**Background**
Facade cleaners wash plastered and glazed walls from lifts and scaffolds. Dealers in cleaning equipment ask for a hose-fed facade washing drone that one operator can bring in a van. Water comes up a hose from a high-pressure pump on the ground. We build specialist machines and sell them through dealers, who also do the repairs.

**Goals**
- Wash walls up to 15 m high with a jet of up to 200 bar, at about 10 l/min.
- Carry up to 1.6 kg of hanging hose and water.
- Fly for 27 minutes on a charge.
- Hold its distance from the wall by itself.
- Survive a brush against the wall of 20 N, at whatever touches first.
- Be set up, packed and made ready for the next flight by one person, by hand and without tools.
- Let a dealer reach the electronics with ordinary hand tools.

**Constraints**
- 100 machines a year.
- 9 kg class: at most 9 kg ready to fly, before the hose hangs from it.
- At most 1.5 m wide and 1.5 m long in flight, moving parts included.
- IP45, in its own spray, from -20 to 50 °C.
- The nozzle and the hose end that feeds it have G1/4 threads; the hose end seals on a 60 degree cone.
- List price about €25,000, with the dealer's margin in it. Money for tools must come back within three years.

---

**What the jet and the hose ask for**

Water at 200 bar leaves at 200 m/s. A 1.15 mm orifice passes 10 l/min at 150 bar and 11.55 l/min at 200 bar, so the recoil is 0.1925 kg/s x 200 m/s = 38.5 N. The hose has a 6 mm bore and a 10 mm outside. Filled, it weighs about 86 g a metre, so 1.6 kg is 18 m of hose, which pulls with 16 N. At 10 l/min it loses about 0.7 bar a metre, or 13 bar in all.

The mass budget is 7.55 kg. The pieces add up to an estimated 8.0 kg, still to be weighed, so I size for 9.6 kg with the hose, or 94 N. With the lance fixed to the body, balancing the recoil takes a lean of asin(38.5/94) = 24 degrees. The recoil then lifts a little too, and the rotors give 94 x cos 24° = 86 N.

I add two cases of my own: a landing on one skid at twice the laden weight, 190 N, and thrust acting 40 mm off a rotor's axis in a cross wind.

**Four rotors inside 1.5 m**

Six propellers within 1.5 m, with 40 mm for guards and gaps, could be 447 mm across. Their discs add up to 0.94 m². Four of 533 mm give 0.89 m². Five per cent more disc doesn't pay for two more arms, motors and locks, so there are four.

The ideal hover power at 94 N is 617 W, so a supply of 1,100 W allows for an overall efficiency of 56%. Each rotor gives 50 N at 4,500 rpm, 2.1 times the laden weight in all.

The lance lies 167 mm above the arms, near whose level I expect the laden mass centre, so the recoil shifts 38.5 x 0.167 / 0.571 = 11 N from the front pair to the rear. With the hose on the right skid, the rear right rotor carries about 30 N. That needs 1.6 x 30/50 = 0.96 N m, against a rated 1.1 N m for the motor with open windows. Its bell has narrow slots instead, so its heat at this torque is still to be tested.

Each pod is canted 5 degrees about its arm. In hover this adds 23.5 x sin 5° x 0.46 = 0.94 N m of yaw torque to a front rotor's own 0.75 N m, to hold the heading against the hose.

**Batteries, not a power cable**

A cable of 2 x 2.5 mm² over 18 m has 0.8 kg of copper and drops 22 V at the peak of 86 A. A higher voltage would put a live conductor beside the wash water. Two 12-cell packs of 274 Wh fly instead.

They slide in from the rear on offset rails, which admit them one way up only. One winged latch holds both with a quarter turn. Its 1.5 mm ramps press each pack on a foam seal round the socket, from 4 to 2.7 mm. On the power board each pack has its own fuse and ideal diode.

**A lance over the back**

Under the belly, the lance would run close to the rotors' level, between tips 205 mm apart, and would block the hatch for the power board. On top it is clear of both, at the price of the recoil's lever. The nozzle stands about 80 mm ahead of the guards. A light cross bow sits on the lance.

The pressure sits in a 6 x 0.7 mm pipe of 316 stainless steel, where the hoop stress peaks at 77 MPa. An aluminium tube, 25 x 0.6 mm, carries it. A 20 N push across the nozzle bends the tube with 10.7 N m at the front clamp, or 39 MPa. The pipe is fixed at the rear and its nozzle holder slides in the front shroud, because steel and aluminium part by about 0.3 mm over 70 K.

The tube lies in two slit clamps on a nylon saddle. A radar on top measures the distance to the wall.

**Arms that fold with their wires**

Plug-in arms would put wet connectors in every joint. Hinged arms keep the leads whole: they pass a 10 mm way through the fold, with slack laid in waves in the tube.

At the fold, 50 N x 285 mm makes 14 N m. The 4 mm hinge pin doesn't carry that. A union nut with an M32 x 1.5 thread draws the two 30 mm faces together. It stays on the arm when open, and an O-ring keeps it from shaking loose. The preload that keeps the faces shut under 14 N m, and whether a hand can give it, must be worked out before release.

The arm tubes are 7075 aluminium, 25 x 0.8 mm. They bear 32 MPa at the fitting's mouth. Carbon would be lighter, but the price aim decides for aluminium cut from stock. Each tube is bonded, with a cross pin that sets the pod's angle. Inside the body, spars of the same section lead the moments to nodes on the middle line.

**Pods, propellers and wall contact**

The motors hang under their pods. The speed controller is screwed to the metal motor base, which cools it. Thrust 40 mm off axis loads the shaft with 2 N m, or 59 MPa at its 7 mm neck.

Each folding blade pulls with an estimated 900 N at full speed, still to be tested. The hub's 7.95 mm post then bends at 900 x 2.75 mm, which gives 51 MPa.

Only the two wall-side rotors have guards. Their posts stand about 29 mm outside the blade tips, on 8 mm tube struts.

**Legs and the way of the hose**

The legs lean outward 25 degrees. A landing of 190 N bends the 22 x 0.8 mm strut with 19 N m at its socket, or 70 MPa. The hose hangs from a clip on the right skid, held by a crimped sleeve, so its pull never reaches the coupling on the leg.

**Making a hundred a year**

There are 29 forms of housing and node. Moulds for all of them would have to be paid for by 300 machines, so they are printed in PA12, with walls of mostly 2 mm, bosses for inserts or tapping screws, and 0.4 mm of play at bonded seats.

The blades are different: 400 a year of each hand, needing a smooth skin and equal mass. They are moulded in glass-filled nylon. Plates and gaskets are laser-cut, straight tubes sawn and, where they need holes, drilled in jigs, the guards' hoops rolled, and hinge, motor and water fittings turned and milled. Stators and magnet rings, controllers, cameras, radar, packs, hoses and couplings are bought.

**Keeping its own spray out**

The lids of pods and side boxes, the hatch and the top cover close on foam. The nose fan draws through sloping louvres, a water trap and mesh. A coaming on the deck keeps stray water from the power board. The drain slots of the body, pods and side boxes, 0.9 mm wide, keep the 1 mm test wire out, where a 2 mm round hole would let it in.

Open windows in the motors' bells would be 12 mm wide. Each is a pocket instead, with a 1 mm floor and five slots of 0.9 mm, which drain the bell and leave a sixth of the open area for air. Between the motor base and the rotor the gap would be 1 mm; a rim on the base narrows it to 0.7 mm.

**Cables, assembly and service**

Each arm carries a 14 AWG supply pair, a data lead and an antenna lead. Arm by arm, hinge and spar go into the chassis first, then the tube with its pod. Next come the hatch with its board, the deck with the flight electronics, the battery bay and the cover. Legs, side boxes, lance, hoses and propellers follow.

For service, the power board comes out with the belly hatch after its screws and the belly plate's. The propellers come off with two screws each.

**Check against the brief**

- Jet of 200 bar: the pipe is sized for it; proof test to come. With 18 m of hose the nozzle sees at least 13 bar less than the pump gives.
- Height of 15 m: met, with 18 m of hose.
- Hose load of 1.6 kg: met in thrust, 2.1 times the laden weight; clip and skid to be tested.
- 27 minutes: to be tested. Hover at 1,100 W uses 495 of 548 Wh. With the jet on, the rotors carry 86 N instead of 94 N, so it should take no more. Only 53 Wh are left for landing, cold and ageing; if that falls short, the packs must grow.
- Distance from the wall: to be tested.
- Brush of 20 N: the lance tube holds, at 39 MPa; the guards' thin hoops and the printed and bonded joints are to be tested. Missed where a rear blade touches first: the rear rotors need guards too, unless the buyer rules out walls there.
- Set up by hand: sleeves, latch and hose coupling need no tool, but the sleeves' preload by hand isn't shown yet. The legs are left on, since the lance's hose is clamped to the right one. The arms must fold in order, rear pair first.
- Dealer's access: met for the electronics, all behind screws: the power board at the hatch, the speed controllers under the pod lids, the flight electronics under cover and bay. Arm tubes are bonded at both ends, so they are replaced with their fittings and pods.
- 9 kg: met, at 7.55 kg budgeted and 8.0 kg estimated. With the hose it flies at up to 9.6 kg.
- Size: met, at about 1.35 m wide and 1.23 m long.
- IP45: to be tested. The slots of the side boxes, pods and motors are 0.9 mm wide and the gap above the rotors 0.7 mm, all less than the 1 mm of the test wire. Printing can miss by more than the 0.1 mm to spare, so printed slots must be gauged. Before release, the motors' heat and the speed controllers' must be tested at 0.96 N m in air of 50 °C, since the slots pass less air than the open windows of the motor's rating.
- -20 to 50 °C: to be tested. Plain water freezes below 0 °C, so the buyer must say whether to wash there, which would take heated water or antifreeze.
- G1/4 threads and cone: met, with 1.337 mm pitch, a 13.1 mm stud inside class A and a 60 degree cone.
- Price: not costed. It must be before release, with the blades' moulds, which 300 machines have to pay back. Printed housings and stock aluminium tube serve it.

Two more weak spots remain open. The nylon body lets the pods rise by an estimated 4 to 5 mm at full thrust, to be tested. If that upsets the control, the chassis needs thicker webs along the spars. And on the ground the jet's 38.5 N x 0.43 m = 17 N m beats the 12 N m that holds the aircraft on its skids, so the pump may run in flight only. There is no valve on board; a radio link calls for the pump. The kit computer allows that call only while the flight controller reports flight. A receiver at the pump, to be packed with each machine but not in the model yet, must let it run only while the call keeps coming, so that the pump stops by itself when the call ends or the link drops. No machine may be sold until both are tested, landing included.

design.py (build123d, millimetres) builds the pieces and their assembly, and ends with product, the parts list, where each made piece names the folder of its shop programs. Its other words: bodies: what moves as one, the first standing still; joins: how the copies of a body hold; joints: a tree, each at 0 in the pose drawn; after: joints that move first; holds_by: the pair that keeps a setting, or hand, or load; stops: copies that meet at the end of a range; couples: gears, screws, belts and cables; followers: pushed along until they touch; cables: drawn only; order: each copy with the way it comes from, and how far; show: about six seconds of the product at work; comes_out: pulls right out; along: threaded on before the wire is fixed; in_place: wound, tied or threaded where it sits; yearly: how many are made in a year; spec: the ratings, loads, sizes and flows of such a product; drives: what moves each axis; tools: tool points with their payload; balances: it walks, flies, swims or balances. Part 1 of 4:

FILE: design.py
"""Hose-fed facade washing quadrotor: a folding airframe of the 9 kg class with a lance kit and two rotor guards."""

from math import atan2, cos, degrees, hypot, pi, radians, sin, sqrt, tan

from build123d import *

# The lance points to -x and the right side is +y. Heights count from 12.5 under the skids' axes.

HOVER = 600  # feet above the ground
SIDES = (-1, 1)
WALL = 2  # of the sintered nylon shells
SEAT_PLAY = 0.4  # on the diameter of bonded seats in nylon
M3, M3_CLEAR, M4 = 3, 3.4, 4
PILOT, PILOT_DEPTH, BOSS_D, HEAD_ROOM = 2.3, 10, 7.5, 7  # for 2.9 tapping screws
SUNK, TAB = 2.4, 8  # for tapping screws sunk in a side wall
INSERT_HOLE, INSERT_DEPTH, INSERT_BOSS = 4, 7.5, 9  # for M3 heat-set inserts
SEAM_W, SEAM_DEPTH = 1, 0.5
DRAIN_L, DRAIN_W = 10, 0.9  # slots that let water out and no 1 mm wire in
LID_GASKET_T, LID_GASKET_ROOM, GASKET_PLAY = 2, 1.4, 0.1  # foam under the lids of pods and side boxes

# Rotors and arms, in the order front left, front right, rear right, rear left
ARM_Z = 266
CANT = 5  # each pod leans about its arm, so that its thrust adds to its rotor's torque in yaw
FRONT_X, FRONT_Y, FRONT_HEADING, FRONT_REACH, FRONT_ROLL = -286, 369, 119, 285, -CANT  # reach: from the fold to the rotor
REAR_X, REAR_Y, REAR_HEADING, REAR_REACH, REAR_ROLL = 285, 318, 55, 262, 21  # roll: the lean of the hinge pin
ARMS = range(4)
FRONT, REAR = (0, 1), (2, 3)
ARM_SIDE = (-1, 1, 1, -1)
SPIN = (-1, 1, -1, 1)  # 1 is anticlockwise from above
ARM_D, ARM_WALL, TUBE_WALL, LEG_WALL = 25, 0.8, 0.6, 0.8
FRONT_SPAR_END, REAR_SPAR_END = 122, 108  # behind the fold: a spar leads each arm's moment to the middle of the body

# Fold: z runs outward from the joint face, and the pin lies along y
FOLD = 100  # the two guards stay apart behind the body
JOINT_D, WIRE_WAY, WIRE_MOUTH, JOINT_HOLLOW, ROOT_HOLLOW, JOINT_WEB = 30, 10, 11.2, 20, 18, 11
PIN_D, PIN_L, PIN_X = 4, 16, 9.5
PIN_TIGHT, PIN_FREE = 3.99, 4.03  # reamed; a light press spares the lugs, and the sleeve shuts the pin in
LUG, LUG_GAP, LUG_CHAMFER = 4, 8, 1.5
DISC_D, DISC_BORE, DISC_T, DISC_H = 8, 4.2, 0.4, 0.45  # DIN 2093 A 8, free height 0.6: one each side of the tongue brakes the fold
LUG_X, RELIEF_X, RELIEF_R, PIN_FLAT = PIN_X - LUG + 0.2, 3, 2.5, 4.5
FOLD_STOP = round((JOINT_D / 2 - PIN_X) * tan(radians(FOLD / 2)), 2)  # the floor of the fork ends the fold
ROOT_SEAT, ROOT_FLANGE, ROOT_L, ROOT_SCREW_Z, ROOT_SCREW_R = 18, 20, 52, -29, 17
ROOT_BOSS_D, ROOT_BOSS_L = 35, 64
SHANK_D, SPAR_SLEEVE_D = ARM_D - 2 * ARM_WALL - 0.25, ARM_D + SEAT_PLAY + 2 * WALL
# The sleeve is a union nut: it screws onto the root, and its cone draws the fitting against the joint face
LOCK_D, LOCK_PITCH, LOCK_THREAD, LOCK_CONE, LOCK_RUN_OUT = 32, 1.5, (-13.5, -7), (20, 22), 3
SEAL_CORD = 1.5
DRAG_Z, DRAG_W, DRAG_RING, DRAG_GROOVE = -15, 3, 29, 29.6  # an O-ring in the thread's relief keeps the sleeve from shaking loose
FITTING_L, TAIL_D, TUBE_SEAT = 55, 28.5, 18  # the tail holds both ends of the cross pin, sunk under the sleeve's way
CLOCK_Z, CLOCK_D, CLOCK_L, CLOCK_TIGHT, CLOCK_FREE = 28, 3, 28, 2.99, 3.03  # a cross pin sets the pod's cant and backs the bond
FRONT_CLOCKS, REAR_CLOCKS = [FRONT_ROLL + CANT], [side * (REAR_ROLL + CANT) for side in SIDES]  # a rear tube has a hole for either side
SLEEVE_D, SLEEVE_MOUTH, SLEEVE_END, STOP_RING_D, STOP_RING_L = 37, 0.5 - ROOT_SEAT, 25, 32.5, 5
SLEEVE_TRAVEL = FITTING_L - SLEEVE_END
SLEEVE_TURNS = SLEEVE_TRAVEL / LOCK_PITCH  # it is off the thread after five, and a hand slides it the rest
FLUTES, FLUTE_D, FLUTE_DEPTH, FLUTE_L = 14, 6, 0.9, 17
FLUTE_R = SLEEVE_D / 2 - FLUTE_DEPTH + FLUTE_D / 2
MOUTH_CHAMFER = (WIRE_MOUTH - WIRE_WAY) / 2
ROOT_SECTION = [(ROOT_HOLLOW / 2, -ROOT_L, 1), (SHANK_D / 2, -ROOT_L, 0.5), (SHANK_D / 2, -ROOT_FLANGE),
                (ROOT_BOSS_D / 2, -ROOT_FLANGE), (ROOT_BOSS_D / 2, -ROOT_SEAT, 0.4),
                (LOCK_D / 2, -ROOT_SEAT), (LOCK_D / 2, DRAG_Z - DRAG_W / 2), (DRAG_GROOVE / 2, DRAG_Z - DRAG_W / 2),
                (DRAG_GROOVE / 2, LOCK_THREAD[0]), (LOCK_D / 2, LOCK_THREAD[0]), (LOCK_D / 2, LOCK_THREAD[1], 0.8), (JOINT_D / 2, LOCK_THREAD[1]),
                (JOINT_D / 2, LUG, LUG_CHAMFER), (WIRE_MOUTH / 2, LUG), (WIRE_MOUTH / 2, 0), (WIRE_WAY / 2, -MOUTH_CHAMFER),
                (WIRE_WAY / 2, -JOINT_WEB, 1), (ROOT_HOLLOW / 2, -JOINT_WEB)]
FITTING_SECTION = [(WIRE_MOUTH / 2, -LUG), (JOINT_D / 2, -LUG, LUG_CHAMFER), (JOINT_D / 2, LOCK_CONE[0]), (TAIL_D / 2, LOCK_CONE[1]),
                   (TAIL_D / 2, FITTING_L, 0.3), (ARM_D / 2 + 0.05, FITTING_L, 0.3), (ARM_D / 2 + 0.05, TUBE_SEAT),
                   (JOINT_HOLLOW / 2, TUBE_SEAT), (JOINT_HOLLOW / 2, JOINT_WEB), (WIRE_WAY / 2, JOINT_WEB, 1),
                   (WIRE_WAY / 2, MOUTH_CHAMFER), (WIRE_MOUTH / 2, 0)]
SLEEVE_WAIST, SLEEVE_RINGS, SLEEVE_RING_D, SLEEVE_RING_W = 35, (0, 4), 33.6, 1.5
SLEEVE_PLAY = 0.05  # on the radius
CONE_SHIFT = SLEEVE_PLAY * 2 * (LOCK_CONE[1] - LOCK_CONE[0]) / (JOINT_D - TAIL_D)
SLEEVE_RELIEF, SLEEVE_RELIEF_D = (LOCK_THREAD[1], LOCK_THREAD[1] + LOCK_RUN_OUT), LOCK_D + 0.3
SLEEVE_SECTION = [(LOCK_D / 2 + SLEEVE_PLAY, SLEEVE_MOUTH, 0.6), (SLEEVE_WAIST / 2, SLEEVE_MOUTH),
                  *((d / 2, z + end * SLEEVE_RING_W / 2) for z in SLEEVE_RINGS for end in SIDES for d in (SLEEVE_RING_D, SLEEVE_WAIST)[::end]),
                  (SLEEVE_WAIST / 2, SLEEVE_END - FLUTE_L),
                  (SLEEVE_D / 2, SLEEVE_END - FLUTE_L + 2), (SLEEVE_D / 2, SLEEVE_END, 1.2), (TAIL_D / 2 + SLEEVE_PLAY, SLEEVE_END),
                  (TAIL_D / 2 + SLEEVE_PLAY, LOCK_CONE[1] - CONE_SHIFT), (JOINT_D / 2 + SLEEVE_PLAY, LOCK_CONE[0] - CONE_SHIFT),
                  (JOINT_D / 2 + SLEEVE_PLAY, SLEEVE_RELIEF[1]), *((SLEEVE_RELIEF_D / 2, z) for z in SLEEVE_RELIEF[::-1]),
                  *((LOCK_D / 2, z) for z in LOCK_THREAD[::-1]), (LOCK_D / 2 + SLEEVE_PLAY, LOCK_THREAD[0])]

# Motor 6010, hung under its pod: z counts from the arm's axis
MOTOR_D, MOTOR_TOP, MOTOR_STEP, BASE_UNDER, MOTOR_PILOT = 67, -22, -23.5, -26, 63
MOTOR_SCREW_R, MOTOR_SCREW_ANGLES, MOTOR_SCREW_Z = 28, (65, 115, 245, 295), -18
PHASE_X, PHASE_HOLE, PHASE_BUSH = 19.5, 10.2, 8
POCKET_R, POCKET_W, POCKET_DEPTH, POCKET_FROM = 19.5, 10, 2, 80  # lightens the base beside the controller
STATOR_D, STATOR_BORE, STATOR_TOP, STATOR_H, SLOTS, POLES = 60, 24, -30, 10, 24, 28
AIR_GAP, MAGNET_T, COIL_HEAD = 0.4, 2, 2.5
YOKE_BORE, YOKE_TOP, YOKE_SEAT = STATOR_D + 2 * (AIR_GAP + MAGNET_T), -27, -45.5
SHAFT_D, BEARING_D, BEARING_W, RACE_D = 8, 16, 5, 10.6  # 688
UPPER_BEARING, HUB_END, BEARING_SEAT, JOURNAL = -30, -42, BEARING_D - 0.01, SHAFT_D - 0.01  # M7 seats and a g6 journal
CIRCLIP_Z, CIRCLIP_GROOVE, CIRCLIP_SLOT = UPPER_BEARING + BEARING_W + 0.2, 7.6, 0.9  # DIN 471
BELL_TOP, BELL_FACE, BELL_BORE = -43.5, -50, 7
WINDOWS, WINDOW_R, WINDOW_W, WINDOW_ARC = 6, 23, 12, 16
WINDOW_WEB, WINDOW_SLOTS, WINDOW_PITCH, RIM_GAP = 1, 5, 2, 0.7  # slots in the windows' floors, and the gap above the rotor, let in no 1 mm wire
BASE_SECTION = [(BEARING_SEAT / 2, HUB_END, 0.4), (STATOR_BORE / 2 - 0.02, HUB_END, 0.5), (STATOR_BORE / 2 - 0.02, STATOR_TOP),
                (STATOR_BORE / 2 + 1.5, STATOR_TOP), (STATOR_BORE / 2 + 1.5, BASE_UNDER),
                (YOKE_BORE / 2 - 1, BASE_UNDER), (YOKE_BORE / 2 - 1, YOKE_TOP + RIM_GAP),
                (MOTOR_D / 2, YOKE_TOP + RIM_GAP, 0.4), (MOTOR_D / 2, MOTOR_STEP), (MOTOR_PILOT / 2, MOTOR_STEP), (MOTOR_PILOT / 2, MOTOR_TOP, 0.4),
                (BEARING_SEAT / 2, MOTOR_TOP, 0.5), (BEARING_SEAT / 2, UPPER_BEARING), (BEARING_D / 2 - 1, UPPER_BEARING),
                (BEARING_D / 2 - 1, HUB_END + BEARING_W), (BEARING_SEAT / 2, HUB_END + BEARING_W)]
BELL_SECTION = [(BELL_BORE / 2, BELL_FACE), (14, BELL_FACE), (16, BELL_FACE + 2), (MOTOR_D / 2 - 1.5, BELL_FACE + 2),
                (MOTOR_D / 2, YOKE_SEAT - 1), (MOTOR_D / 2, YOKE_SEAT),
                (YOKE_BORE / 2 - 0.02, YOKE_SEAT), (YOKE_BORE / 2 - 0.02, BELL_TOP, 0.4), (5, BELL_TOP), (5, HUB_END), (BELL_BORE / 2, HUB_END, 0.3)]
SPACER_L = UPPER_BEARING - HUB_END - BEARING_W - 0.05  # between the inner rings
SPACER_SECTION = [(SHAFT_D / 2 + 0.1, 0), (RACE_D / 2 - 0.1, 0), (RACE_D / 2 - 0.1, SPACER_L), (SHAFT_D / 2 + 0.1, SPACER_L)]
SHAFT_END, SHAFT_TOP = BELL_FACE - 4, MOTOR_TOP - 0.7
SHAFT_SECTION = [(0, SHAFT_END), (BELL_BORE / 2 - 0.03, SHAFT_END, 0.5), (BELL_BORE / 2 - 0.03, BELL_FACE + 0.5),
                 (BELL_BORE / 2 + 0.015, BELL_FACE + 1), (BELL_BORE / 2 + 0.015, HUB_END), (JOURNAL / 2, HUB_END),
                 (JOURNAL / 2, CIRCLIP_Z), (CIRCLIP_GROOVE / 2, CIRCLIP_Z), (CIRCLIP_GROOVE / 2, CIRCLIP_Z + CIRCLIP_SLOT),
                 (JOURNAL / 2, CIRCLIP_Z + CIRCLIP_SLOT), (JOURNAL / 2, SHAFT_TOP, 0.4), (0, SHAFT_TOP)]

# Folding propeller 21 x 10
PROP_R, PROP_PITCH, PIVOT_X, HUB_SCREW_Y = 266.5, 254, 21, 10
PROP_ANGLES, HUB_SCREWS = (120, 90, 90, 90), [(0, side * HUB_SCREW_Y) for side in SIDES]  # angles: from the arm
HUB_T, HUB_END_R, HUB_SIDE_R, STRAP_T, STRAP_W = 6, 7, 4.5, 1.5, 13
BLADE_ROOT_D, BLADE_ROOT_T, BLADE_LAND = 20, 4.5, 0.9
SHIM_BORE, SHIM_D, SHIM_T, WAVE_H = 8, 14, 0.5, 0.6  # DIN 988 shims and a wave washer
PIVOT_D, PIVOT_L = SHIM_BORE - 0.05, 2 * SHIM_T + BLADE_ROOT_T + WAVE_H  # posts of the hub take a blade's pull of 900 N
BLADE_BORE = SHIM_BORE + 0.2
BLADE_SWING = (-117.9, 119.5)  # back and forward, until the blade meets a hub screw
BLADE_Z = BELL_FACE - HUB_T - SHIM_T - BLADE_ROOT_T / 2
# Radius, chord, thickness, camber and share of the full pitch
BLADE_ROWS = [(24, 17, 4.2, 0, 0), (34, 20, 4.4, 0, 0.02), (48, 29, 4.5, 0.4, 0.22), (65, 42, 4.5, 1.2, 0.52),
              (88, 50, 4.4, 1.8, 0.84), (116, 49, 4, 1.9, 1), (148, 44, 3.5, 1.7, 1),
              (180, 38, 3, 1.5, 1), (212, 32, 2.5, 1.2, 1), (238, 26, 2.1, 0.9, 1), (256, 19, 1.7, 0.6, 1), (PROP_R, 9, 1.3, 0.1, 1)]

# Pod: x runs outward along the arm from the rotor's axis
TOWER_X, TOWER_L, TOWER_W, TOWER_R, POD_TOP = 4.5, 55, 40, 17, 20
POD_SOCKET_D, POD_MOUTH, TUBE_END, POD_BOLT_X, POD_PAD = 31, -52, -20, -42, 16.5
LAMP_Z, LENS_D, LENS_X, LENS_L, LENS_POCKET, LED_X, LED_HOLE = 9, 12, 28, 4, 2.8, 22, 5.2
LENS_SECTION = [(LED_HOLE / 2, 0), (LENS_D / 2, 0, 0.3), (LENS_D / 2, LENS_L, 0.6), (0, LENS_L), (0, LENS_POCKET), (LED_HOLE / 2, LENS_POCKET)]
LID_SCREW_Z, LID_RECESS = 14, 2
POD_LEDGE, POD_GASKET_Z = SUNK + WALL, POD_TOP - LID_GASKET_ROOM  # the lid's gasket lies on a ledge inside the rim
ESC_X, ESC_L, ESC_W, ESC_H = -0.5, 30, 28, 8  # clear of the phase leads' bush
ESC_SCREWS = [(11, side * 10.5) for side in SIDES]
POD_SEAM_Z, POD_FLUTE_XS, POD_FLUTE_Z, POD_FLUTE_L = -21, (-6, -2.5), 5, 18
CAP_X, CAP_Z, CAP_D, CAP_TOP_D, CAP_H = 10, 29, 48, 43, 36
MAST_X, MAST_D, MAST_TOP_D, MAST_TOP = 20, 21, 14, 98
DIPOLE_D, DIPOLE_L = 8, 58

# Rotor guard, in the pod's frame
GUARD_R, GUARD_SPREAD, GUARD_Z, GUARD_RING = 300, 56, -5, 11
STRUT_D, ROD_D, ROD_WALL, ARC_D, NODE_D, NODE_DEPTH = 8, 4, 0.5, 3, 13, 20
STRUT_START, MIDDLE_START, STRUT_STOP = (-38, 24), 38, 3
POST_D, POST_TOP_D, POST_L, CHORD_DROP, ARC_DROPS, ARC_OVER = 8, 12, 95, 90, (46, 81), 1
ARC_R = GUARD_R + POST_D / 2 + ARC_D / 2
POST_X, POST_Y = GUARD_R * cos(radians(GUARD_SPREAD)), GUARD_R * sin(radians(GUARD_SPREAD))
STRUT_ANGLE = degrees(atan2(POST_Y - STRUT_START[1], POST_X - STRUT_START[0]))

# Body. Rows are height, front, rear, half width and corner radius
NOSE_L, NOSE_IN = 36, 13
BELLY_Z, DECK_Z, DECK_T, ROOF_Z, ROOF_T, TOP_Z = 244, 284.5, 1, 372, 1.6, 403
BODY_FRONT, BODY_REAR, BODY_HALF, BODY_R = -128, 134, 74, 14
OUTLINE = (BODY_FRONT, BODY_REAR, BODY_HALF, BODY_R)
FLOOR_Z = DECK_Z + DECK_T
CHASSIS_ROWS = [(BELLY_Z, -100, 108, 58, 14), (251, -113, 119, 65, 14), (261, -122, 128, 70, 14), (272, -126, 132, 73, 14), (DECK_Z, *OUTLINE)]
TAIL_SEAM, TAIL_SEAM_L = CHASSIS_ROWS[3], 100
CHASSIS_ROOM = [(BELLY_Z + WALL, -100, 108, 57, 12), (252, -111, 117, 63, 12), (261, -119, 125, 68, 12),
                (272, -124, 130, 71, 12), (DECK_Z + 1, -126, 132, 72, 12)]
COVER_ROWS = [(ROOF_Z, *OUTLINE), (381, -127, 134, 72, 14), (390, -124, 133, 68, 14), (398, -120, 132, 62, 14), (TOP_Z, -114, 129, 56, 14)]
COVER_ROOM = [(ROOF_Z + 4, -125.5, 132, 71.2, 12), (381, -125, 132, 70, 12), (389, -122, 131, 66, 12),
              (396, -119, 130, 61, 12), (TOP_Z - WALL, -114, 128, 56, 12)]
LEDGE, GASKET_T, GASKET_ROOM, GASKET_IN = 7, 3, 2, 2.5
SKIN, WELL, WEB = 1.6, 1.5, 3  # the chassis' inner walls, their distance from the board, and the webs along the spars
NODE_L, NODE_W, LOOM_WAY, TAIL_WAY = 17, 36, 16, 9  # where two spars meet, and the leads' ways through there
TAIL_WINDOW, ESCAPE_D, ESCAPE_XS, ESCAPE_Z = (95, 112, 27), 8, (-54, -34, -10, 14, 40), 262  # they also let the powder out
HOOK_X, HOOK_L, HOOK_LIP = 112, 7, 4  # hooks keep the deck's rear corners down on the gasket
DECK_WINDOW = (-66, -38, 38)  # front, rear, half width
COAMING_H, COAMING_WALL = 5, 1.2  # keeps water on the deck out of that window
BAY_SCREWS = [(x, side * 62) for x in (-86, -50) for side in SIDES]
POST_SCREW, BAY_LUG = (123, 0), GASKET_ROOM + WALL
BRACE_X, REAR_BRACE_X, BRACE_W, BRACE_H = -102, 104, 4, 9  # cross ribs under the saddle's foot and over the packs
COVER_SCREWS, COVER_BOSS = [(x, side * y) for x, y in ((BRACE_X, 34), (-4, 38), (REAR_BRACE_X, 50)) for side in SIDES], 10
WASHER_T = 0.5  # nylon washers seal the cover's screws
BULKHEAD_X, BULKHEAD_T, SIDE_END, DIVIDER_W = -30, 3, 40, 14
NOSE_OUTLINE = (BODY_FRONT, BULKHEAD_X + 1, BODY_HALF, BODY_R)
VENT_X, VENT_L, VENT_W, VENT_Z, VENT_PITCH, VENTS = -68, 32, 2.4, 356, 5, 4

# Batteries and their latch
BATTERY_L, BATTERY_W, BATTERY_H, BATTERY_Y = 168, 64, 84, 39.5
BATTERY_Z = FLOOR_Z + BATTERY_H / 2 + 0.1
PACK_FLOAT = 0.8  # a latched pack stands clear of the bulkhead, on its seal, and has room to grow warm
PACK_X = BULKHEAD_X + PACK_FLOAT
RAIL_L, RAIL_W, RAIL_H, RAIL_FLOOR, RAIL_PLAY = 156, 10, 4.5, 1.5, 0.3
RAIL_KEY, RAIL_LEAD, RAIL_TAPER = 8, 3, 9  # the rails lie outboard of a pack's middle, so that it goes in one way up only
RAIL_Y = BATTERY_Y + RAIL_KEY
SOCKET_W, SOCKET_H, SOCKET_NOSE, SOCKET_BACK, SOCKET_PLAY = 26, 12, 7, 10, 0.6  # more play than the rails have: the socket carries no pack
SOCKET_FLANGE, SOCKET_PLATE, SOCKET_SUNK, SOCKET_CONTACT = 1.5, 30, 5, 0.5
SOCKET_SCREWS = [(0, side * 10.5) for side in SIDES]
PACK_SEAL, PACK_SEAL_BORE = 40, 32  # foam round a socket keeps it dry and presses the pack against the latch
PACK_SEAL_T, PACK_SEAL_SUNK = 4, 1.9
LATCH_X, LATCH_R, LATCH_W, LATCH_TURN, LATCH_LUG, LATCH_NOTCH = PACK_X + 162, 23, 13, 90, 60, 2.5
LATCH_T, LATCH_STEM_D, LATCH_STEM_L, LATCH_PLAY, LATCH_RAMP, LATCH_RAMP_W = 6.9, 10, 12.8, 0.05, 1.5, 5
SHOULDER_D, SHOULDER_L, SHOULDER_THREAD, LATCH_FLOOR = 5, 20, 6, -LATCH_STEM_L - 0.1
PLUNGER_D, PLUNGER_PITCH, PLUNGER_INSERT, PLUNGER_L, BALL_D, BALL_STROKE, DETENT = 8, 1.25, 12, 16, 4.5, 1.5, 0.8
BALL_R = LATCH_STEM_D / 2 - DETENT + BALL_D / 2  # of the ball's centre from the latch's axis
PLUNGER_TIP = BATTERY_Z + BALL_R - BALL_D / 2 + BALL_STROKE
PLUNGER_TOP = PLUNGER_TIP + PLUNGER_L
DIVIDER_FLUTE_W, DIVIDER_FLUTE_ZS = 6, (14, 38)

# Electronics
BOARD_X, BOARD_Z, BOARD_L, BOARD_W, BOARD_T = -6, 253, 120, 72, 1.6
BOARD_HOLES = [(x, y) for x in (-55, 55) for y in (-31, 31)]
HATCH_L, HATCH_W, HATCH_Y, HATCH_XS, HATCH_PLAY = 136, 105, 47.5, (-64, 16, 52), 0.8
PACK_PLUGS, PACK_PINS, PACK_PLUG_H = [(-52, -18), (-52, 18)], 7.2, 24
ARM_PLUGS, ARM_PINS, ARM_PLUG_H = [(-9, -29), (-9, 29), (30, 29), (30, -29)], 5, 16
LOW_X, LOW_PINS, LOW_PLUGS = 54, 2.5, {"computer": 21, "fan": 12, "radio": 3, "kit": -6, "flight": -18}
LOW_PLUG_H = 9.8
STACK_X, STACK_HOLES, STANDOFF_L = -90, [(x, y) for x in (-17, 17) for y in (-23, 23)], 25
CONTROLLER, CONTROLLER_H, DAMPER_T = 36, 14, 3
COMPUTER_L, COMPUTER_W, COMPUTER_H = 42, 56, 7
SINK_W, SINK_H, SINK_BASE, FIN_T, FINS = 37.5, 15, 2.5, 1.5, 7
FAN_S, FAN_T, FAN_PITCH, FAN_BORE, FAN_Z = 40, 10, 32, 37.4, 310
GRILLE_T, GRILLE_FOOT, INTAKE_D, INTAKE_TRAP, FILTER_D, FILTER_T = 9.5, 3.5, 34, 2.5, 38, 0.5
LOUVRES, LOUVRE_PITCH, LOUVRE_GAP = 7, 5.6, 2.9
COMPASS_X, COMPASS = 20, (16, 16, 5)
SIGNAL_L, SIGNAL_W, SIGNAL_H, PHASE_PINS = 7, 4, 5, 3.5
CAMERA_S, CAMERA_LENS, CAMERA_Z = 19, 14, 342
STEREO, EYE_D, RANGER, RANGER_D, EYE_L, EYE_PLAY, MODULE_W, MODULE_H = 46, 9, 6, 6, 6, 0.7, 12, 9
BELLY_STEREO, MODULE_END = 19, 6
COVER_EYE_Z, SIDE_EYE_X, NOSE_EYE_Z, BELLY_EYE_X, TOP_EYE_X, BEACON_X = 386, 45, 360, 102, 76, 86

# Legs: z runs up the strut from the skid's axis
LEG_X, SKID_Y, LEG_LEAN, LEG_D, SKID_D, SKID_L = -10, 192, 25, 22, 18, 310
SKID_Z = 12.5
FOOT_D, FOOT_L, FOOT_DEPTH, FOOT_BORE = 28, 22, 18, SKID_D - 0.8
TEE_L, TEE_H, TEE_WALL, LEG_START, LEG_END = 40, 36, 3, 11, 270
TEE_D = 22.4  # feet and skid give 2.8 before the tee meets the ground
FERRULE_D, FERRULE_L, LEG_MOUTH, LEG_FLANGE, LEG_SOCKET_END = 25.5, 6, 237, 252, 277
LEG_THREAD, LEG_PITCH, LEG_THREAD_L, COLLAR_D, COLLAR_LIP = 28, 1.5, 10, 32, 3
LEG_KEY_Z, LEG_KEY_W, LEG_SHANK, LEG_BOSS_D = 266, 3.2, 28, 35
COLLAR_RING, COLLAR_CORD, COLLAR_SQUEEZE = 26, 3, 0.5  # an O-ring keeps the collar from shaking loose
LEG_RIBS = (LEG_X - 9, LEG_X + 9)  # they lead a landing into the chassis' side boxes
LEG_GUSSET, LEG_GUSSET_W = [(55.5, BELLY_Z + 1), (55.5, BELLY_Z), (76, 237), (88, 244), (81, 270), (73, 283), (55.5, 283)], 30  # blends the leg's boss into the hull
LEG_DOUBLER = 56  # the hull is twice as thick for this length behind it
DECK_SCREWS = [(x, side * RAIL_Y) for x in (*LEG_RIBS, 62, 112) for side in SIDES]
LEG_BORE, LEG_KEY_L = LEG_D + 0.1, LEG_END - LEG_KEY_Z + 1
LEG_RELIEF, LEG_RELIEF_D, COLLAR_RELIEF, COLLAR_RELIEF_D = (LEG_MOUTH + LEG_THREAD_L, LEG_FLANGE - 2), 25.6, 4, LEG_THREAD + 0.4
LEG_SOCKET_SECTION = [(LEG_BORE / 2, LEG_MOUTH, 0.5), (LEG_THREAD / 2, LEG_MOUTH, 1), (LEG_THREAD / 2, LEG_RELIEF[0]),
                      *((LEG_RELIEF_D / 2, z) for z in LEG_RELIEF),
                      (COLLAR_D / 2 + 0.5, LEG_RELIEF[1]), (COLLAR_D / 2 + 0.5, LEG_FLANGE), (LEG_SHANK / 2, LEG_FLANGE),
                      (LEG_SHANK / 2, LEG_SOCKET_END, 0.6), (LEG_BORE / 2, LEG_SOCKET_END)]
FERRULE_SECTION = [(LEG_BORE / 2, 0), (FERRULE_D / 2, 0), (FERRULE_D / 2, FERRULE_L, 0.3), (LEG_BORE / 2, FERRULE_L, 0.4)]
COLLAR_TOP = FERRULE_L + LEG_THREAD_L + COLLAR_SQUEEZE
COLLAR_SECTION = [(LEG_D / 2 + 0.2, -COLLAR_LIP, 0.4), (COLLAR_D / 2, -COLLAR_LIP, 2), (COLLAR_D / 2, COLLAR_TOP, 0.5), (LEG_THREAD / 2, COLLAR_TOP, 0.3),
                  (LEG_THREAD / 2, COLLAR_RELIEF), (COLLAR_RELIEF_D / 2, COLLAR_RELIEF), (COLLAR_RELIEF_D / 2, 0), (LEG_D / 2 + 0.2, 0)]

# Washing kit
PLATE_T, STRAP_X, UPRIGHT_W, BAND_LOW, BAND_HIGH, BAND_END = 1.5, -33, 30, 288, 314, 116
BOX_X, BOX_Z, BOX_L, BOX_H, BOX_DEEP, BOX_R, BOX_SCREW, BOX_CORNER = -56, 315, 66, 60, 33, 7, 17, 5.5
BOX_WALL, LID_T, BOX_WIRE_Z, BOX_WIRE_D, PORT_SEAL = 1.5, 2, 19, 11, 17
BOX_BOSS, BOX_BOSS_R, BOX_LEDGE, BOX_GASKET_Z = 9, 2.5, 2.5, BOX_DEEP - LID_GASKET_ROOM  # the lid's gasket runs inside its screws
KIT_UNIT, KIT_DROP, RADAR_UNIT, RADAR_LEAD = (22, 32, 16), 11.5, (40, 28, 26), 16
GROMMET_AT, GROMMET_HOLE, GROMMET_BORE, GROMMET_PANEL = (BOX_X, -34), 10, 3, 1.5  # the radar's plug passes the hole
BOX_POINTS = [(BOX_X + side * BOX_SCREW, BOX_Z) for side in SIDES]
PLATE_POINT, SADDLE_POINTS = (-39, 360), [(STRAP_X + side * 8, 398) for side in SIDES]
LID_POINTS = [(i * (BOX_L / 2 - BOX_CORNER), j * (BOX_H / 2 - BOX_CORNER)) for i in SIDES for j in SIDES]
ARCH_TOP, CRADLE_FRONT, CRADLE_HALF = 413, -148, 16
BRACE_POINTS, BRACE_FOOT = [(BRACE_X, side * 21) for side in SIDES], 3
LANCE_Z, LANCE_D, LANCE_REAR, LANCE_L = 433, 25, -14, 571
CLAMP_XS, CLAMP_W, CLAMP_Y, CLAMP_GAP, CLAMP_EAR, CLAMP_WALL = (-28, -138), 12, 20, 0.5, 3, 3
CLAMP_L, CLAMP_BORE, CLAMP_SEAT = 2 * CLAMP_Y + 10, LANCE_D + 0.04, LANCE_Z - CLAMP_GAP - CLAMP_EAR
SENSOR_X, SENSOR_Z, SENSOR_L, SENSOR_W, SENSOR_H, SENSOR_R, SENSOR_FOOT = -66, 476, 48, 54, 34, 11, 3
CRADLE_POINTS = [(x, side * CLAMP_Y, z) for x, z in (*((x, CLAMP_SEAT) for x in CLAMP_XS), (SENSOR_X, LANCE_Z)) for side in SIDES]
BOW_X, BOW_SPAN, BOW_GAP, BOW_ROOT, BOW_TIP = -356, 208, 22, 14, 48
BELLY_X, BELLY_L, BELLY_W = -24, 52, 104
BELLY_POINTS = [(BELLY_X + i * 18, j * HATCH_Y) for i in SIDES for j in SIDES]
HATCH_POINTS = [(x, side * HATCH_Y) for x in HATCH_XS for side in SIDES]

# Water way, 200 bar: z runs forward from the rear end of the lance tube
PIPE_D, PIPE_WALL, PIPE_BORE, STEM_D, WELD_SOCKET = 6, 0.7, 4, 10, 8
G14, G14_PITCH, G14_L, G14_CORE, G14_RELIEF_D, G14_CONE = 13.16, 1.337, 9, 11.8, 11, 10  # G1/4, ISO 228
G14_STUD, G14_ANGLE = 13.1, 55  # the stud's crests lie inside class A, 12.907 to 13.157
PLUG_FLANGE, PLUG_KEY, PLUG_L, INLET_STEM, INLET_HEX, INLET_COLLAR, FITTING_D, FLATS = 2, 2, 14, 16, 8, (5, 11), 19, 17
SHROUD_L, SHROUD_D, SHROUD_SPIGOT = 80, 23, 20
HOLDER_Z, HOLDER_L, HOLDER_STEM, HOLDER_HEX = LANCE_L + 61, 26, 5, 6
PIPE_SEAT = PIPE_D + 0.1
PORT_THREAD, PORT_FLOOR = HOLDER_L - 11, HOLDER_L - 14
ORIFICE, NOZZLE_HEAD, NOZZLE_SHOULDER = 1.15, 7, 18  # 10 l/min at 150 bar
INLET_FACE = -PLUG_FLANGE - INLET_HEX
INLET_END = INLET_FACE - 3 - G14_L
INLET_SECTION = [(G14_CONE / 2, INLET_END), (G14_STUD / 2, INLET_END, 0.9), (G14_STUD / 2, INLET_END + G14_L), (G14_RELIEF_D / 2, INLET_END + G14_L),
                 (G14_RELIEF_D / 2, INLET_FACE), (FITTING_D / 2, INLET_FACE, 0.5), (FITTING_D / 2, -PLUG_FLANGE), (STEM_D / 2, -PLUG_FLANGE),
                 (STEM_D / 2, INLET_COLLAR[0]), (FITTING_D / 2, INLET_COLLAR[0]), (FITTING_D / 2, INLET_COLLAR[1], 0.5), (STEM_D / 2, INLET_COLLAR[1]),
                 (STEM_D / 2, INLET_STEM, 0.6), (PIPE_SEAT / 2, INLET_STEM),
                 (PIPE_SEAT / 2, INLET_STEM - WELD_SOCKET), (PIPE_BORE / 2, INLET_STEM - WELD_SOCKET),
                 (PIPE_BORE / 2, INLET_END + (G14_CONE - PIPE_BORE) / 2 / tan(radians(30)))]  # 60 degree cone, ISO 8434-6
HOLDER_SECTION = [(PIPE_SEAT / 2, 0), (STEM_D / 2, 0, 0.6), (STEM_D / 2, HOLDER_STEM), (FITTING_D / 2, HOLDER_STEM + 3),
                  (FITTING_D / 2, HOLDER_L, 0.5), (G14 / 2, HOLDER_L), (G14 / 2, PORT_THREAD), (G14_CORE / 2, PORT_THREAD), (G14_CORE / 2, PORT_FLOOR),
                  (PIPE_BORE / 2, PORT_FLOOR), (PIPE_BORE / 2, WELD_SOCKET), (PIPE_SEAT / 2, WELD_SOCKET)]
LANCE_SPIGOT = LANCE_D - 2 * TUBE_WALL - SEAT_PLAY

# Hose: DN6 from the ground loses 0.7 bar a metre at 10 l/min, and the 300 mm whip to the lance is DN4
SUPPLY_D, SUPPLY_BORE, SUPPLY_FERRULE = 10, 6, 14
HOSE_D, HOSE_BESIDE, HOSE_OUT, HOSE_Y, HOSE_BEND, HOSE_DROP, HOSE_PLUMB, HOSE_LEAN = 7, 26, 22, 84, 35, 140, 110, 8
FERRULE_OD, CRIMP_L, ELBOW_REACH = 11, 14, 38
COUPLING_D, COUPLING_Z, COUPLING_L, STRAINER_L = 18, 148, 46, 54
GRIP_Z, GRIP_L, GRIP_SCREW = 178, 30, 8  # above the coupling's release sleeve
CLIP_X, CLIP_W = 93, 20
CLIP_BARB, CLIP_LIP, CLIP_FLARE, HOSE_STOP_L = 0.6, 7.5, 5, 10

TUBES = {  # diameter, wall, length
    "front arm": (ARM_D, ARM_WALL, FRONT_REACH - TUBE_SEAT + TUBE_END),
    "rear arm": (ARM_D, ARM_WALL, REAR_REACH - TUBE_SEAT + TUBE_END),
    "front spar": (ARM_D, ARM_WALL, FRONT_SPAR_END - ROOT_FLANGE),
    "rear spar": (ARM_D, ARM_WALL, REAR_SPAR_END - ROOT_FLANGE),
    "leg": (LEG_D, LEG_WALL, LEG_END - LEG_START),
    "skid": (SKID_D, TUBE_WALL, SKID_L),
    "lance": (LANCE_D, TUBE_WALL, LANCE_L),
    "pipe": (PIPE_D, PIPE_WALL, HOLDER_Z - INLET_STEM + 2 * WELD_SOCKET),
    "side strut": (STRUT_D, ROD_WALL, int(hypot(POST_X - STRUT_START[0], POST_Y - STRUT_START[1])) - STRUT_STOP),
    "middle strut": (STRUT_D, ROD_WALL, GUARD_R - MIDDLE_START - STRUT_STOP),
    "chord": (ROD_D, ROD_WALL, round(2 * POST_Y) + NODE_D),
    "bow": (ROD_D, ROD_WALL, BOW_SPAN - BOW_TIP + NODE_DEPTH / 2 - BOW_ROOT),
}

UP = (Align.CENTER, Align.CENTER, Align.MIN)
CUT = Mode.SUBTRACT


# Frames

def frame(origin, z, x):
    return Location(Plane(origin, x_dir=x, z_dir=z))


def arm_frame(arm):
    """Level, on the arm's axis at the rotor, with x outward."""
    x, y, heading = (FRONT_X, FRONT_Y, FRONT_HEADING) if arm in FRONT else (REAR_X, REAR_Y, REAR_HEADING)
    return Pos(x, ARM_SIDE[arm] * y, ARM_Z) * Rot(0, 0, ARM_SIDE[arm] * heading)


def pod_frame(arm):
    return arm_frame(arm) * Rot(SPIN[arm] * CANT, 0, 0)


def node_frame(arm):
    """The arm's frame, moved in to where its axis meets that of its twin."""
    y, heading = (FRONT_Y, FRONT_HEADING) if arm in FRONT else (REAR_Y, REAR_HEADING)
    return arm_frame(arm) * Pos(-y / sin(radians(heading)), 0, 0)


def fold_side(arm):
    """1 if the arm folds anticlockwise from above: front arms fold back, rear arms forward and up."""
    return -ARM_SIDE[arm] if arm in FRONT else ARM_SIDE[arm]


def fold_frame(arm):
    reach, roll = (FRONT_REACH, FRONT_ROLL) if arm in FRONT else (REAR_REACH, REAR_ROLL)
    return arm_frame(arm) * frame((-reach, 0, 0), (1, 0, 0), (0, fold_side(arm) * cos(radians(roll)), sin(radians(roll))))


def root_screw_frame(arm):
    return fold_frame(arm) * frame((0, -fold_side(arm) * ROOT_SCREW_R, ROOT_SCREW_Z), (0, -fold_side(arm), 0), (1, 0, 0))


def leg_frame(side):
    return Pos(LEG_X, side * SKID_Y, SKID_Z) * Rot(0, 0, 90 - 90 * side) * Rot(LEG_LEAN, 0, 0)


def side_frame(side, x, z, out=0):
    """On a side wall of the body: z points outward and y up."""
    return frame((x, side * (BODY_HALF + out), z), (0, side, 0), (-side, 0, 0))


def socket_frame(side):
    """On the bulkhead's rear face: z points rearward and x outboard, to the pack's plus."""
    return frame((BULKHEAD_X, side * BATTERY_Y, BATTERY_Z), (1, 0, 0), (0, side, 0))


def nose_frame(z, out=0):
    return frame((BODY_FRONT - out, 0, z), (-1, 0, 0), (0, -1, 0))


def strut_frame(side):
    return frame((STRUT_START[0], side * STRUT_START[1], GUARD_Z), (cos(radians(STRUT_ANGLE)), side * sin(radians(STRUT_ANGLE)), 0), (0, 0, 1))


LANCE = frame((LANCE_REAR, 0, LANCE_Z), (-1, 0, 0), (0, 1, 0))
LEG_KEY = frame((0, LEG_BOSS_D / 2 + 0.5, LEG_KEY_Z), (0, 1, 0), (1, 0, 0))
LATCH = frame((LATCH_X, 0, BATTERY_Z), (1, 0, 0), (0, 1, 0))
BEACON = frame((BEACON_X, 0, BELLY_Z + 1), (0, 0, -1), (0, 1, 0))  # the seat of its lens
# Screws sunk in a side wall: z points outward, and y toward the piece that carries the tab
LID_SCREWS = [frame((TOWER_X, side * TOWER_W / 2, LID_SCREW_Z), (0, side, 0), (-side, 0, 0)) for side in SIDES]
RADOME_SCREWS = [frame((side * 9, side * SENSOR_W / 2, 8), (0, side, 0), (side, 0, 0)) for side in SIDES]
# Vision modules: the face from which the lenses look out along z
BELLY_EYES = frame((BELLY_EYE_X, 0, BELLY_Z + EYE_L), (0, 0, -1), (0, 1, 0))
NOSE_EYES = nose_frame(NOSE_EYE_Z, -EYE_L)
COVER_EYES = [frame((TOP_EYE_X, 0, TOP_Z - EYE_L), (0, 0, 1), (0, 1, 0)), frame((BODY_REAR - EYE_L - 1, 0, COVER_EYE_Z), (1, 0, 0), (0, 1, 0)),
              *(side_frame(side, SIDE_EYE_X, COVER_EYE_Z, -10) for side in SIDES)]


# Sketches and features that recur

def chamfered(section):
    """The corners of a half section; a third number at a corner is its chamfer."""
    corners = []
    for before, (r, z, *size), after in zip(section[-1:] + section[:-1], section, section[1:] + section[:1]):
        for other in (before, after) if size else ():
            share = size[0] / hypot(other[0] - r, other[1] - z)
            corners.append((r + (other[0] - r) * share, z + (other[1] - z) * share))
        if not size:
            corners.append((r, z))
    return corners


def half_section(section):
    with BuildSketch(Plane.XZ) as sketch:
        Polygon(*chamfered(section), align=None)
    return sketch.sketch


def plan(z, front, rear, half, corner, inset=0):
    """The body's outline with its tapered nose."""
    front, rear, half = front + inset, rear - inset, half - inset
    with BuildSketch(Plane.XY.offset(z)) as sketch:
        Polygon((front, NOSE_IN - half), (front + NOSE_L, -half), (rear, -half), (rear, half), (front + NOSE_L, half), (front, half - NOSE_IN), align=None)
        fillet(sketch.vertices(), corner - inset)
    return sketch.sketch


def tower(z, grow=0):
    """The outline of a pod's tower."""
    with BuildSketch(Plane((TOWER_X, 0, z))) as sketch:
        RectangleRounded(TOWER_L + 2 * grow, TOWER_W + 2 * grow, TOWER_R + grow)
    return sketch.sketch


def sector(inner, outer, start, end):
    with BuildSketch() as sketch:
        Polygon((0, 0), *[(2 * outer * cos(radians(a)), 2 * outer * sin(radians(a))) for a in (start, (start + end) / 2, end)], align=None)
        Circle(outer, mode=Mode.INTERSECT)
        Circle(inner, mode=CUT)
    return sketch.sketch


def post(d, low, high, at=((0, 0),), mode=Mode.ADD):
    """Round bosses along z, or holes if they cut."""
    with Locations(*[(x, y, low) for x, y in at]):
        Cylinder(d / 2, high - low, align=UP, mode=mode)


def block(xs, ys, zs, mode=Mode.ADD):
    with Locations((min(xs), min(ys), min(zs))):
        Box(abs(xs[1] - xs[0]), abs(ys[1] - ys[0]), abs(zs[1] - zs[0]), align=Align.MIN, mode=mode)


def about(middle, width):
    return middle - width / 2, middle + width / 2


def spaced(count, pitch):
    return [(k - (count - 1) / 2) * pitch for k in range(count)]


def pair(x):
    return [(-x, 0), (x, 0)]


def eye_windows(places, proud, stereo=STEREO):
    """Bezels and bores for the lenses of vision modules."""
    with Locations(*places):
        post(EYE_D + 5, 0, EYE_L + proud, pair(stereo))
        post(RANGER_D + 4, 0, EYE_L + proud, pair(RANGER))
        post(EYE_D + EYE_PLAY, 0, EYE_L + 4, pair(stereo), CUT)
        post(RANGER_D + EYE_PLAY, 0, EYE_L + 4, pair(RANGER), CUT)


def lamp_seat():
    """A boss with a lens seat on z = 0 and the lamp's bore behind it."""
    post(LENS_D + 4, LED_X - LENS_X + 1, 2.5)
    post(LENS_D + SEAT_PLAY, 0, 2 * LENS_L, mode=CUT)
    post(LED_HOLE, LED_X - LENS_X, 0, mode=CUT)


def sunk_seats(places):
    with Locations(*places):
        post(HEAD_ROOM + 3, -SUNK - WALL, -1)
        post(HEAD_ROOM, -SUNK, 0, mode=CUT)
        post(M3_CLEAR, -SUNK - WALL, 0, mode=CUT)


def screw_tabs(places, reach):
    with Locations(*[place * Pos(0, 0, -SUNK - WALL) for place in places]):
        block(about(0, TAB), (-TAB / 2, reach), (-TAB, 0))
        post(PILOT, -TAB, 0, mode=CUT)


def round_board(z, margin):
    """An outline at an even distance from the power board."""
    with BuildSketch(Plane((BOARD_X, 0, z))) as sketch:
        RectangleRounded(BOARD_L + 2 * margin, BOARD_W + 2 * margin, 2 + margin)
    return sketch.sketch


def hatch_outline(play=0):
    with BuildSketch(Plane((BOARD_X, 0, BELLY_Z))) as sketch:
        RectangleRounded(HATCH_L + play, HATCH_W + play, 6 + play / 2)
    return sketch.sketch


def turned(section):
    with BuildPart() as piece:
        revolve(half_section(section), Axis.Z)
    return piece.part


def tube(d, wall, length):
    with BuildPart() as piece:
        with BuildSketch():
            Circle(d / 2)
            Circle(d / 2 - wall, mode=CUT)
        extrude(amount=length)
    return piece.part


# Body

def make_chassis():
    """A closed box ring round the board's well. The arms' spars lie in sleeves that meet in a node at each end of the well."""
    floor, ledge_z, folds, legs = BELLY_Z + 1, DECK_Z - GASKET_ROOM, [fold_frame(arm) for arm in ARMS], [leg_frame(side) for side in SIDES]
    pillars, nodes = [*BAY_SCREWS, *DECK_SCREWS, POST_SCREW], [node_frame(arm) for arm in ARMS]
    front_node, rear_node = nodes[FRONT[0]].position.X, nodes[REAR[0]].position.X
    with BuildPart() as inside:
        block(about(LEG_X, LEG_DOUBLER), about(0, 2 * BODY_HALF), (floor, ledge_z))
        with BuildSketch(Plane.YZ.offset(LEG_X)):
            lining = [(half - WALL, z + WALL) for z, _, _, half, _ in CHASSIS_ROOM]
            Polygon(*lining, *[(-y, z) for y, z in lining[::-1]], align=None)
        extrude(amount=LEG_DOUBLER, both=True, mode=CUT)
        extrude(round_board(floor, WELL + SKIN), ledge_z - floor)
        extrude(plan(ledge_z, *OUTLINE), -SKIN)
        with Locations(*[node * Location(Plane.YZ) for node in nodes]):
            post(SPAR_SLEEVE_D, 0, 2 * BODY_HALF)
        with Locations(*nodes):
            block((0, 2 * BODY_HALF), about(0, WEB), (floor, ledge_z))
        block((front_node - NODE_L, rear_node + NODE_L), about(0, NODE_W), (floor, ledge_z))
        for x in LEG_RIBS:
            block(about(x, WEB), about(0, 2 * BODY_HALF), (floor, ledge_z))
        post(BOSS_D, DECK_Z - PILOT_DEPTH - WALL, DECK_Z, pillars)
        loft([plan(z - 0.7, front - 0.7, rear + 0.7, half + 0.7, corner) for z, front, rear, half, corner in CHASSIS_ROOM], mode=Mode.INTERSECT)
    with BuildPart() as chassis:
        loft([plan(*row) for row in CHASSIS_ROWS])
        with BuildSketch(Plane.XY.offset(TAIL_SEAM[0])):  # the seam across the tail
            Rectangle(BODY_REAR + 1, TAIL_SEAM_L, align=(Align.MIN, Align.CENTER))
            add(plan(0, *TAIL_SEAM[1:], SEAM_DEPTH), mode=CUT)
        extrude(amount=-SEAM_W, mode=CUT)
        with Locations(*folds):
            post(ROOT_BOSS_D, -ROOT_FLANGE - ROOT_BOSS_L, -ROOT_FLANGE)
        with BuildSketch(Plane.YZ.offset(LEG_X)):
            Polygon(*LEG_GUSSET, align=None)
            mirror(about=Plane.YZ)
        extrude(amount=LEG_GUSSET_W / 2, both=True)
        loft([plan(*row) for row in CHASSIS_ROOM], mode=CUT)
        add(inside.part)
        with Locations(*legs):
            post(LEG_BOSS_D, LEG_FLANGE, LEG_SOCKET_END + 4)
        with Locations(*[leg * LEG_KEY for leg in legs]):
            post(9, -3, 0)
            post(M3_CLEAR, -8, 0, mode=CUT)
        with Locations(*[root_screw_frame(arm) for arm in ARMS]):
            post(HEAD_ROOM, 0, 2, mode=CUT)
            post(M3_CLEAR, -8, 0, mode=CUT)
        for arm, fold in enumerate(folds):
            with Locations(fold):
                post(ARM_D + SEAT_PLAY, -(FRONT_SPAR_END if arm in FRONT else REAR_SPAR_END) - 0.5, -ROOT_FLANGE, mode=CUT)
        with Locations(*[node * Location(Plane.YZ) for node in nodes]):
            post(LOOM_WAY - 2, 0, ARM_D, mode=CUT)
        with Locations(Plane.YZ):
            post(LOOM_WAY, front_node - LOOM_WAY / 2, rear_node + LOOM_WAY / 2, [(0, ARM_Z)], CUT)
            post(TAIL_WAY, front_node - SPAR_SLEEVE_D, rear_node + SPAR_SLEEVE_D, [(0, ARM_Z)], CUT)
        with Locations(Plane.XZ):
            post(ESCAPE_D, *about(0, BOARD_W + 2 * (WELL + SKIN)), [(x, ESCAPE_Z) for x in ESCAPE_XS], CUT)
        with Locations(*legs):
            post(LEG_SHANK + SEAT_PLAY, LEG_FLANGE, LEG_SOCKET_END + 0.5, mode=CUT)
        with Locations(*[leg * Pos(0, 0, LEG_FLANGE) for leg in legs]):
            Cone(LEG_SHANK / 2 + 0.8, LEG_SHANK / 2 - 0.2, 1, align=UP, mode=CUT)
        with Locations(*[fold * Pos(0, 0, -ROOT_FLANGE) * Rot(180, 0, 0) for fold in folds]):
            Cone(ARM_D / 2 + 0.8, ARM_D / 2 - 0.2, 1, align=UP, mode=CUT)
        extrude(plan(ledge_z, *OUTLINE, GASKET_IN - 0.1) - plan(ledge_z, *OUTLINE, LEDGE + 0.2), GASKET_T, mode=CUT)
        for side in SIDES:
            rim = (side * (BODY_HALF - WALL), side * BODY_HALF)
            block((HOOK_X, HOOK_X + HOOK_L), rim, (DECK_Z, FLOOR_Z + WALL))
            block((HOOK_X - HOOK_LIP, HOOK_X), rim, (FLOOR_Z + 0.2, FLOOR_Z + WALL))
        seat, hatch_screws = BELLY_Z + WALL, [*HATCH_POINTS, *BELLY_POINTS]
        extrude(Pos(0, 0, 1) * hatch_outline(HATCH_PLAY + 2 * WALL), 2 * WALL + GASKET_ROOM - 1)  # frame of the belly hatch
        extrude(hatch_outline(HATCH_PLAY), WALL + GASKET_ROOM, mode=CUT)
        extrude(round_board(BELLY_Z, WELL), ledge_z - BELLY_Z, mode=CUT)
        front, rear, half = TAIL_WINDOW
        with BuildSketch(Plane(((front + rear) / 2, 0, ledge_z))):
            RectangleRounded(rear - front, 2 * half, 6.5)
        extrude(amount=-SKIN, mode=CUT)
        with BuildSketch(Plane.XY.offset(ledge_z)):  # the heads under the stack slide here as the deck goes under its hooks
            with Locations(*[(STACK_X + x - (HOOK_LIP + 1) / 2, y) for x, y in STACK_HOLES]):
                SlotCenterToCenter(HOOK_LIP + 1, HEAD_ROOM)
        extrude(amount=-SKIN, mode=CUT)
        post(INSERT_BOSS, seat, seat + INSERT_DEPTH + WALL, hatch_screws)
        post(INSERT_HOLE, seat, seat + INSERT_DEPTH, hatch_screws, CUT)
        post(PILOT, DECK_Z - PILOT_DEPTH, DECK_Z, pillars, CUT)
        eye_windows([BELLY_EYES], 0.6, BELLY_STEREO)
        with Locations(BEACON):
            lamp_seat()
    return chassis.part

def make_belly_hatch():
    """Lies flush in the belly and carries the power board, which comes out with it."""
    bosses = [(BOARD_X + x, y) for x, y in BOARD_HOLES]
    with BuildPart() as hatch:
        extrude(hatch_outline(), WALL)
        extrude(round_board(BELLY_Z, 1) - round_board(BELLY_Z, 1 - WALL), BOARD_Z - 2 - BELLY_Z)
        post(INSERT_BOSS, BELLY_Z, BOARD_Z, bosses)
        post(INSERT_HOLE, BOARD_Z - INSERT_DEPTH, BOARD_Z, bosses, CUT)
        post(M3_CLEAR + 0.2, BELLY_Z, BOARD_Z, [*HATCH_POINTS, *BELLY_POINTS], CUT)
        for x in about(BOARD_X, BOARD_L - 2 * WALL):
            block(about(x, DRAIN_W), about(0, 2 * DRAIN_L), (BELLY_Z, BELLY_Z + WALL), CUT)
    return hatch.part


def make_hatch_gasket():
    with BuildPart() as gasket:
        extrude(round_board(0, 6.5) - round_board(0, 2), GASKET_T)
    return gasket.part


def deck_window(grow=0):
    front, rear, half = DECK_WINDOW
    with BuildSketch(Plane(((front + rear) / 2, 0, 0))) as sketch:
        RectangleRounded(rear - front + 2 * grow, 2 * (half + grow), 5 + grow)
    return sketch.sketch


def make_deck_coaming():
    with BuildPart() as coaming:
        extrude(deck_window(COAMING_WALL + 0.3), COAMING_WALL)
        extrude(Pos(0, 0, -DECK_T) * deck_window(-SEAT_PLAY / 2), DECK_T + COAMING_H)
        extrude(deck_window(-SEAT_PLAY / 2 - COAMING_WALL), COAMING_H, both=True, mode=CUT)
    return coaming.part


def make_deck():
    with BuildPart() as deck:
        extrude(plan(0, *OUTLINE), DECK_T)
        extrude(deck_window(), DECK_T, mode=CUT)
        for side in SIDES:
            block((HOOK_X - 0.5, BODY_REAR), (side * (BODY_HALF - GASKET_IN), side * BODY_HALF), (0, DECK_T), CUT)
        post(M3_CLEAR + 0.2, 0, DECK_T, [*BAY_SCREWS, *DECK_SCREWS, POST_SCREW], CUT)
        post(M3_CLEAR, 0, DECK_T, [(STACK_X + x, y) for x, y in STACK_HOLES], CUT)
    return deck.part


def make_body_gasket():
    with BuildPart() as gasket:
        extrude(plan(0, *OUTLINE, GASKET_IN) - plan(0, *OUTLINE, LEDGE), GASKET_T)
    return gasket.part


def make_nose_gasket():
    with BuildPart() as gasket:
        extrude(plan(0, *NOSE_OUTLINE, GASKET_IN) - plan(0, *NOSE_OUTLINE, LEDGE), GASKET_T)
        block((BODY_FRONT, BODY_FRONT + 2 * LEDGE), about(0, DRAIN_L), (0, GASKET_T), CUT)  # at the scupper
    return gasket.part


def rail_outline(front):
    """Tapered at the rear, to catch a pack that is offered a little aside."""
    rear = BULKHEAD_X + RAIL_L
    half = [(front, -RAIL_W / 2), (rear - RAIL_TAPER, -RAIL_W / 2), (rear, RAIL_LEAD - RAIL_W / 2)]
    with BuildSketch() as sketch:
        Polygon(*half, *[(x, -y) for x, y in half[::-1]], align=None)
    return sketch.sketch
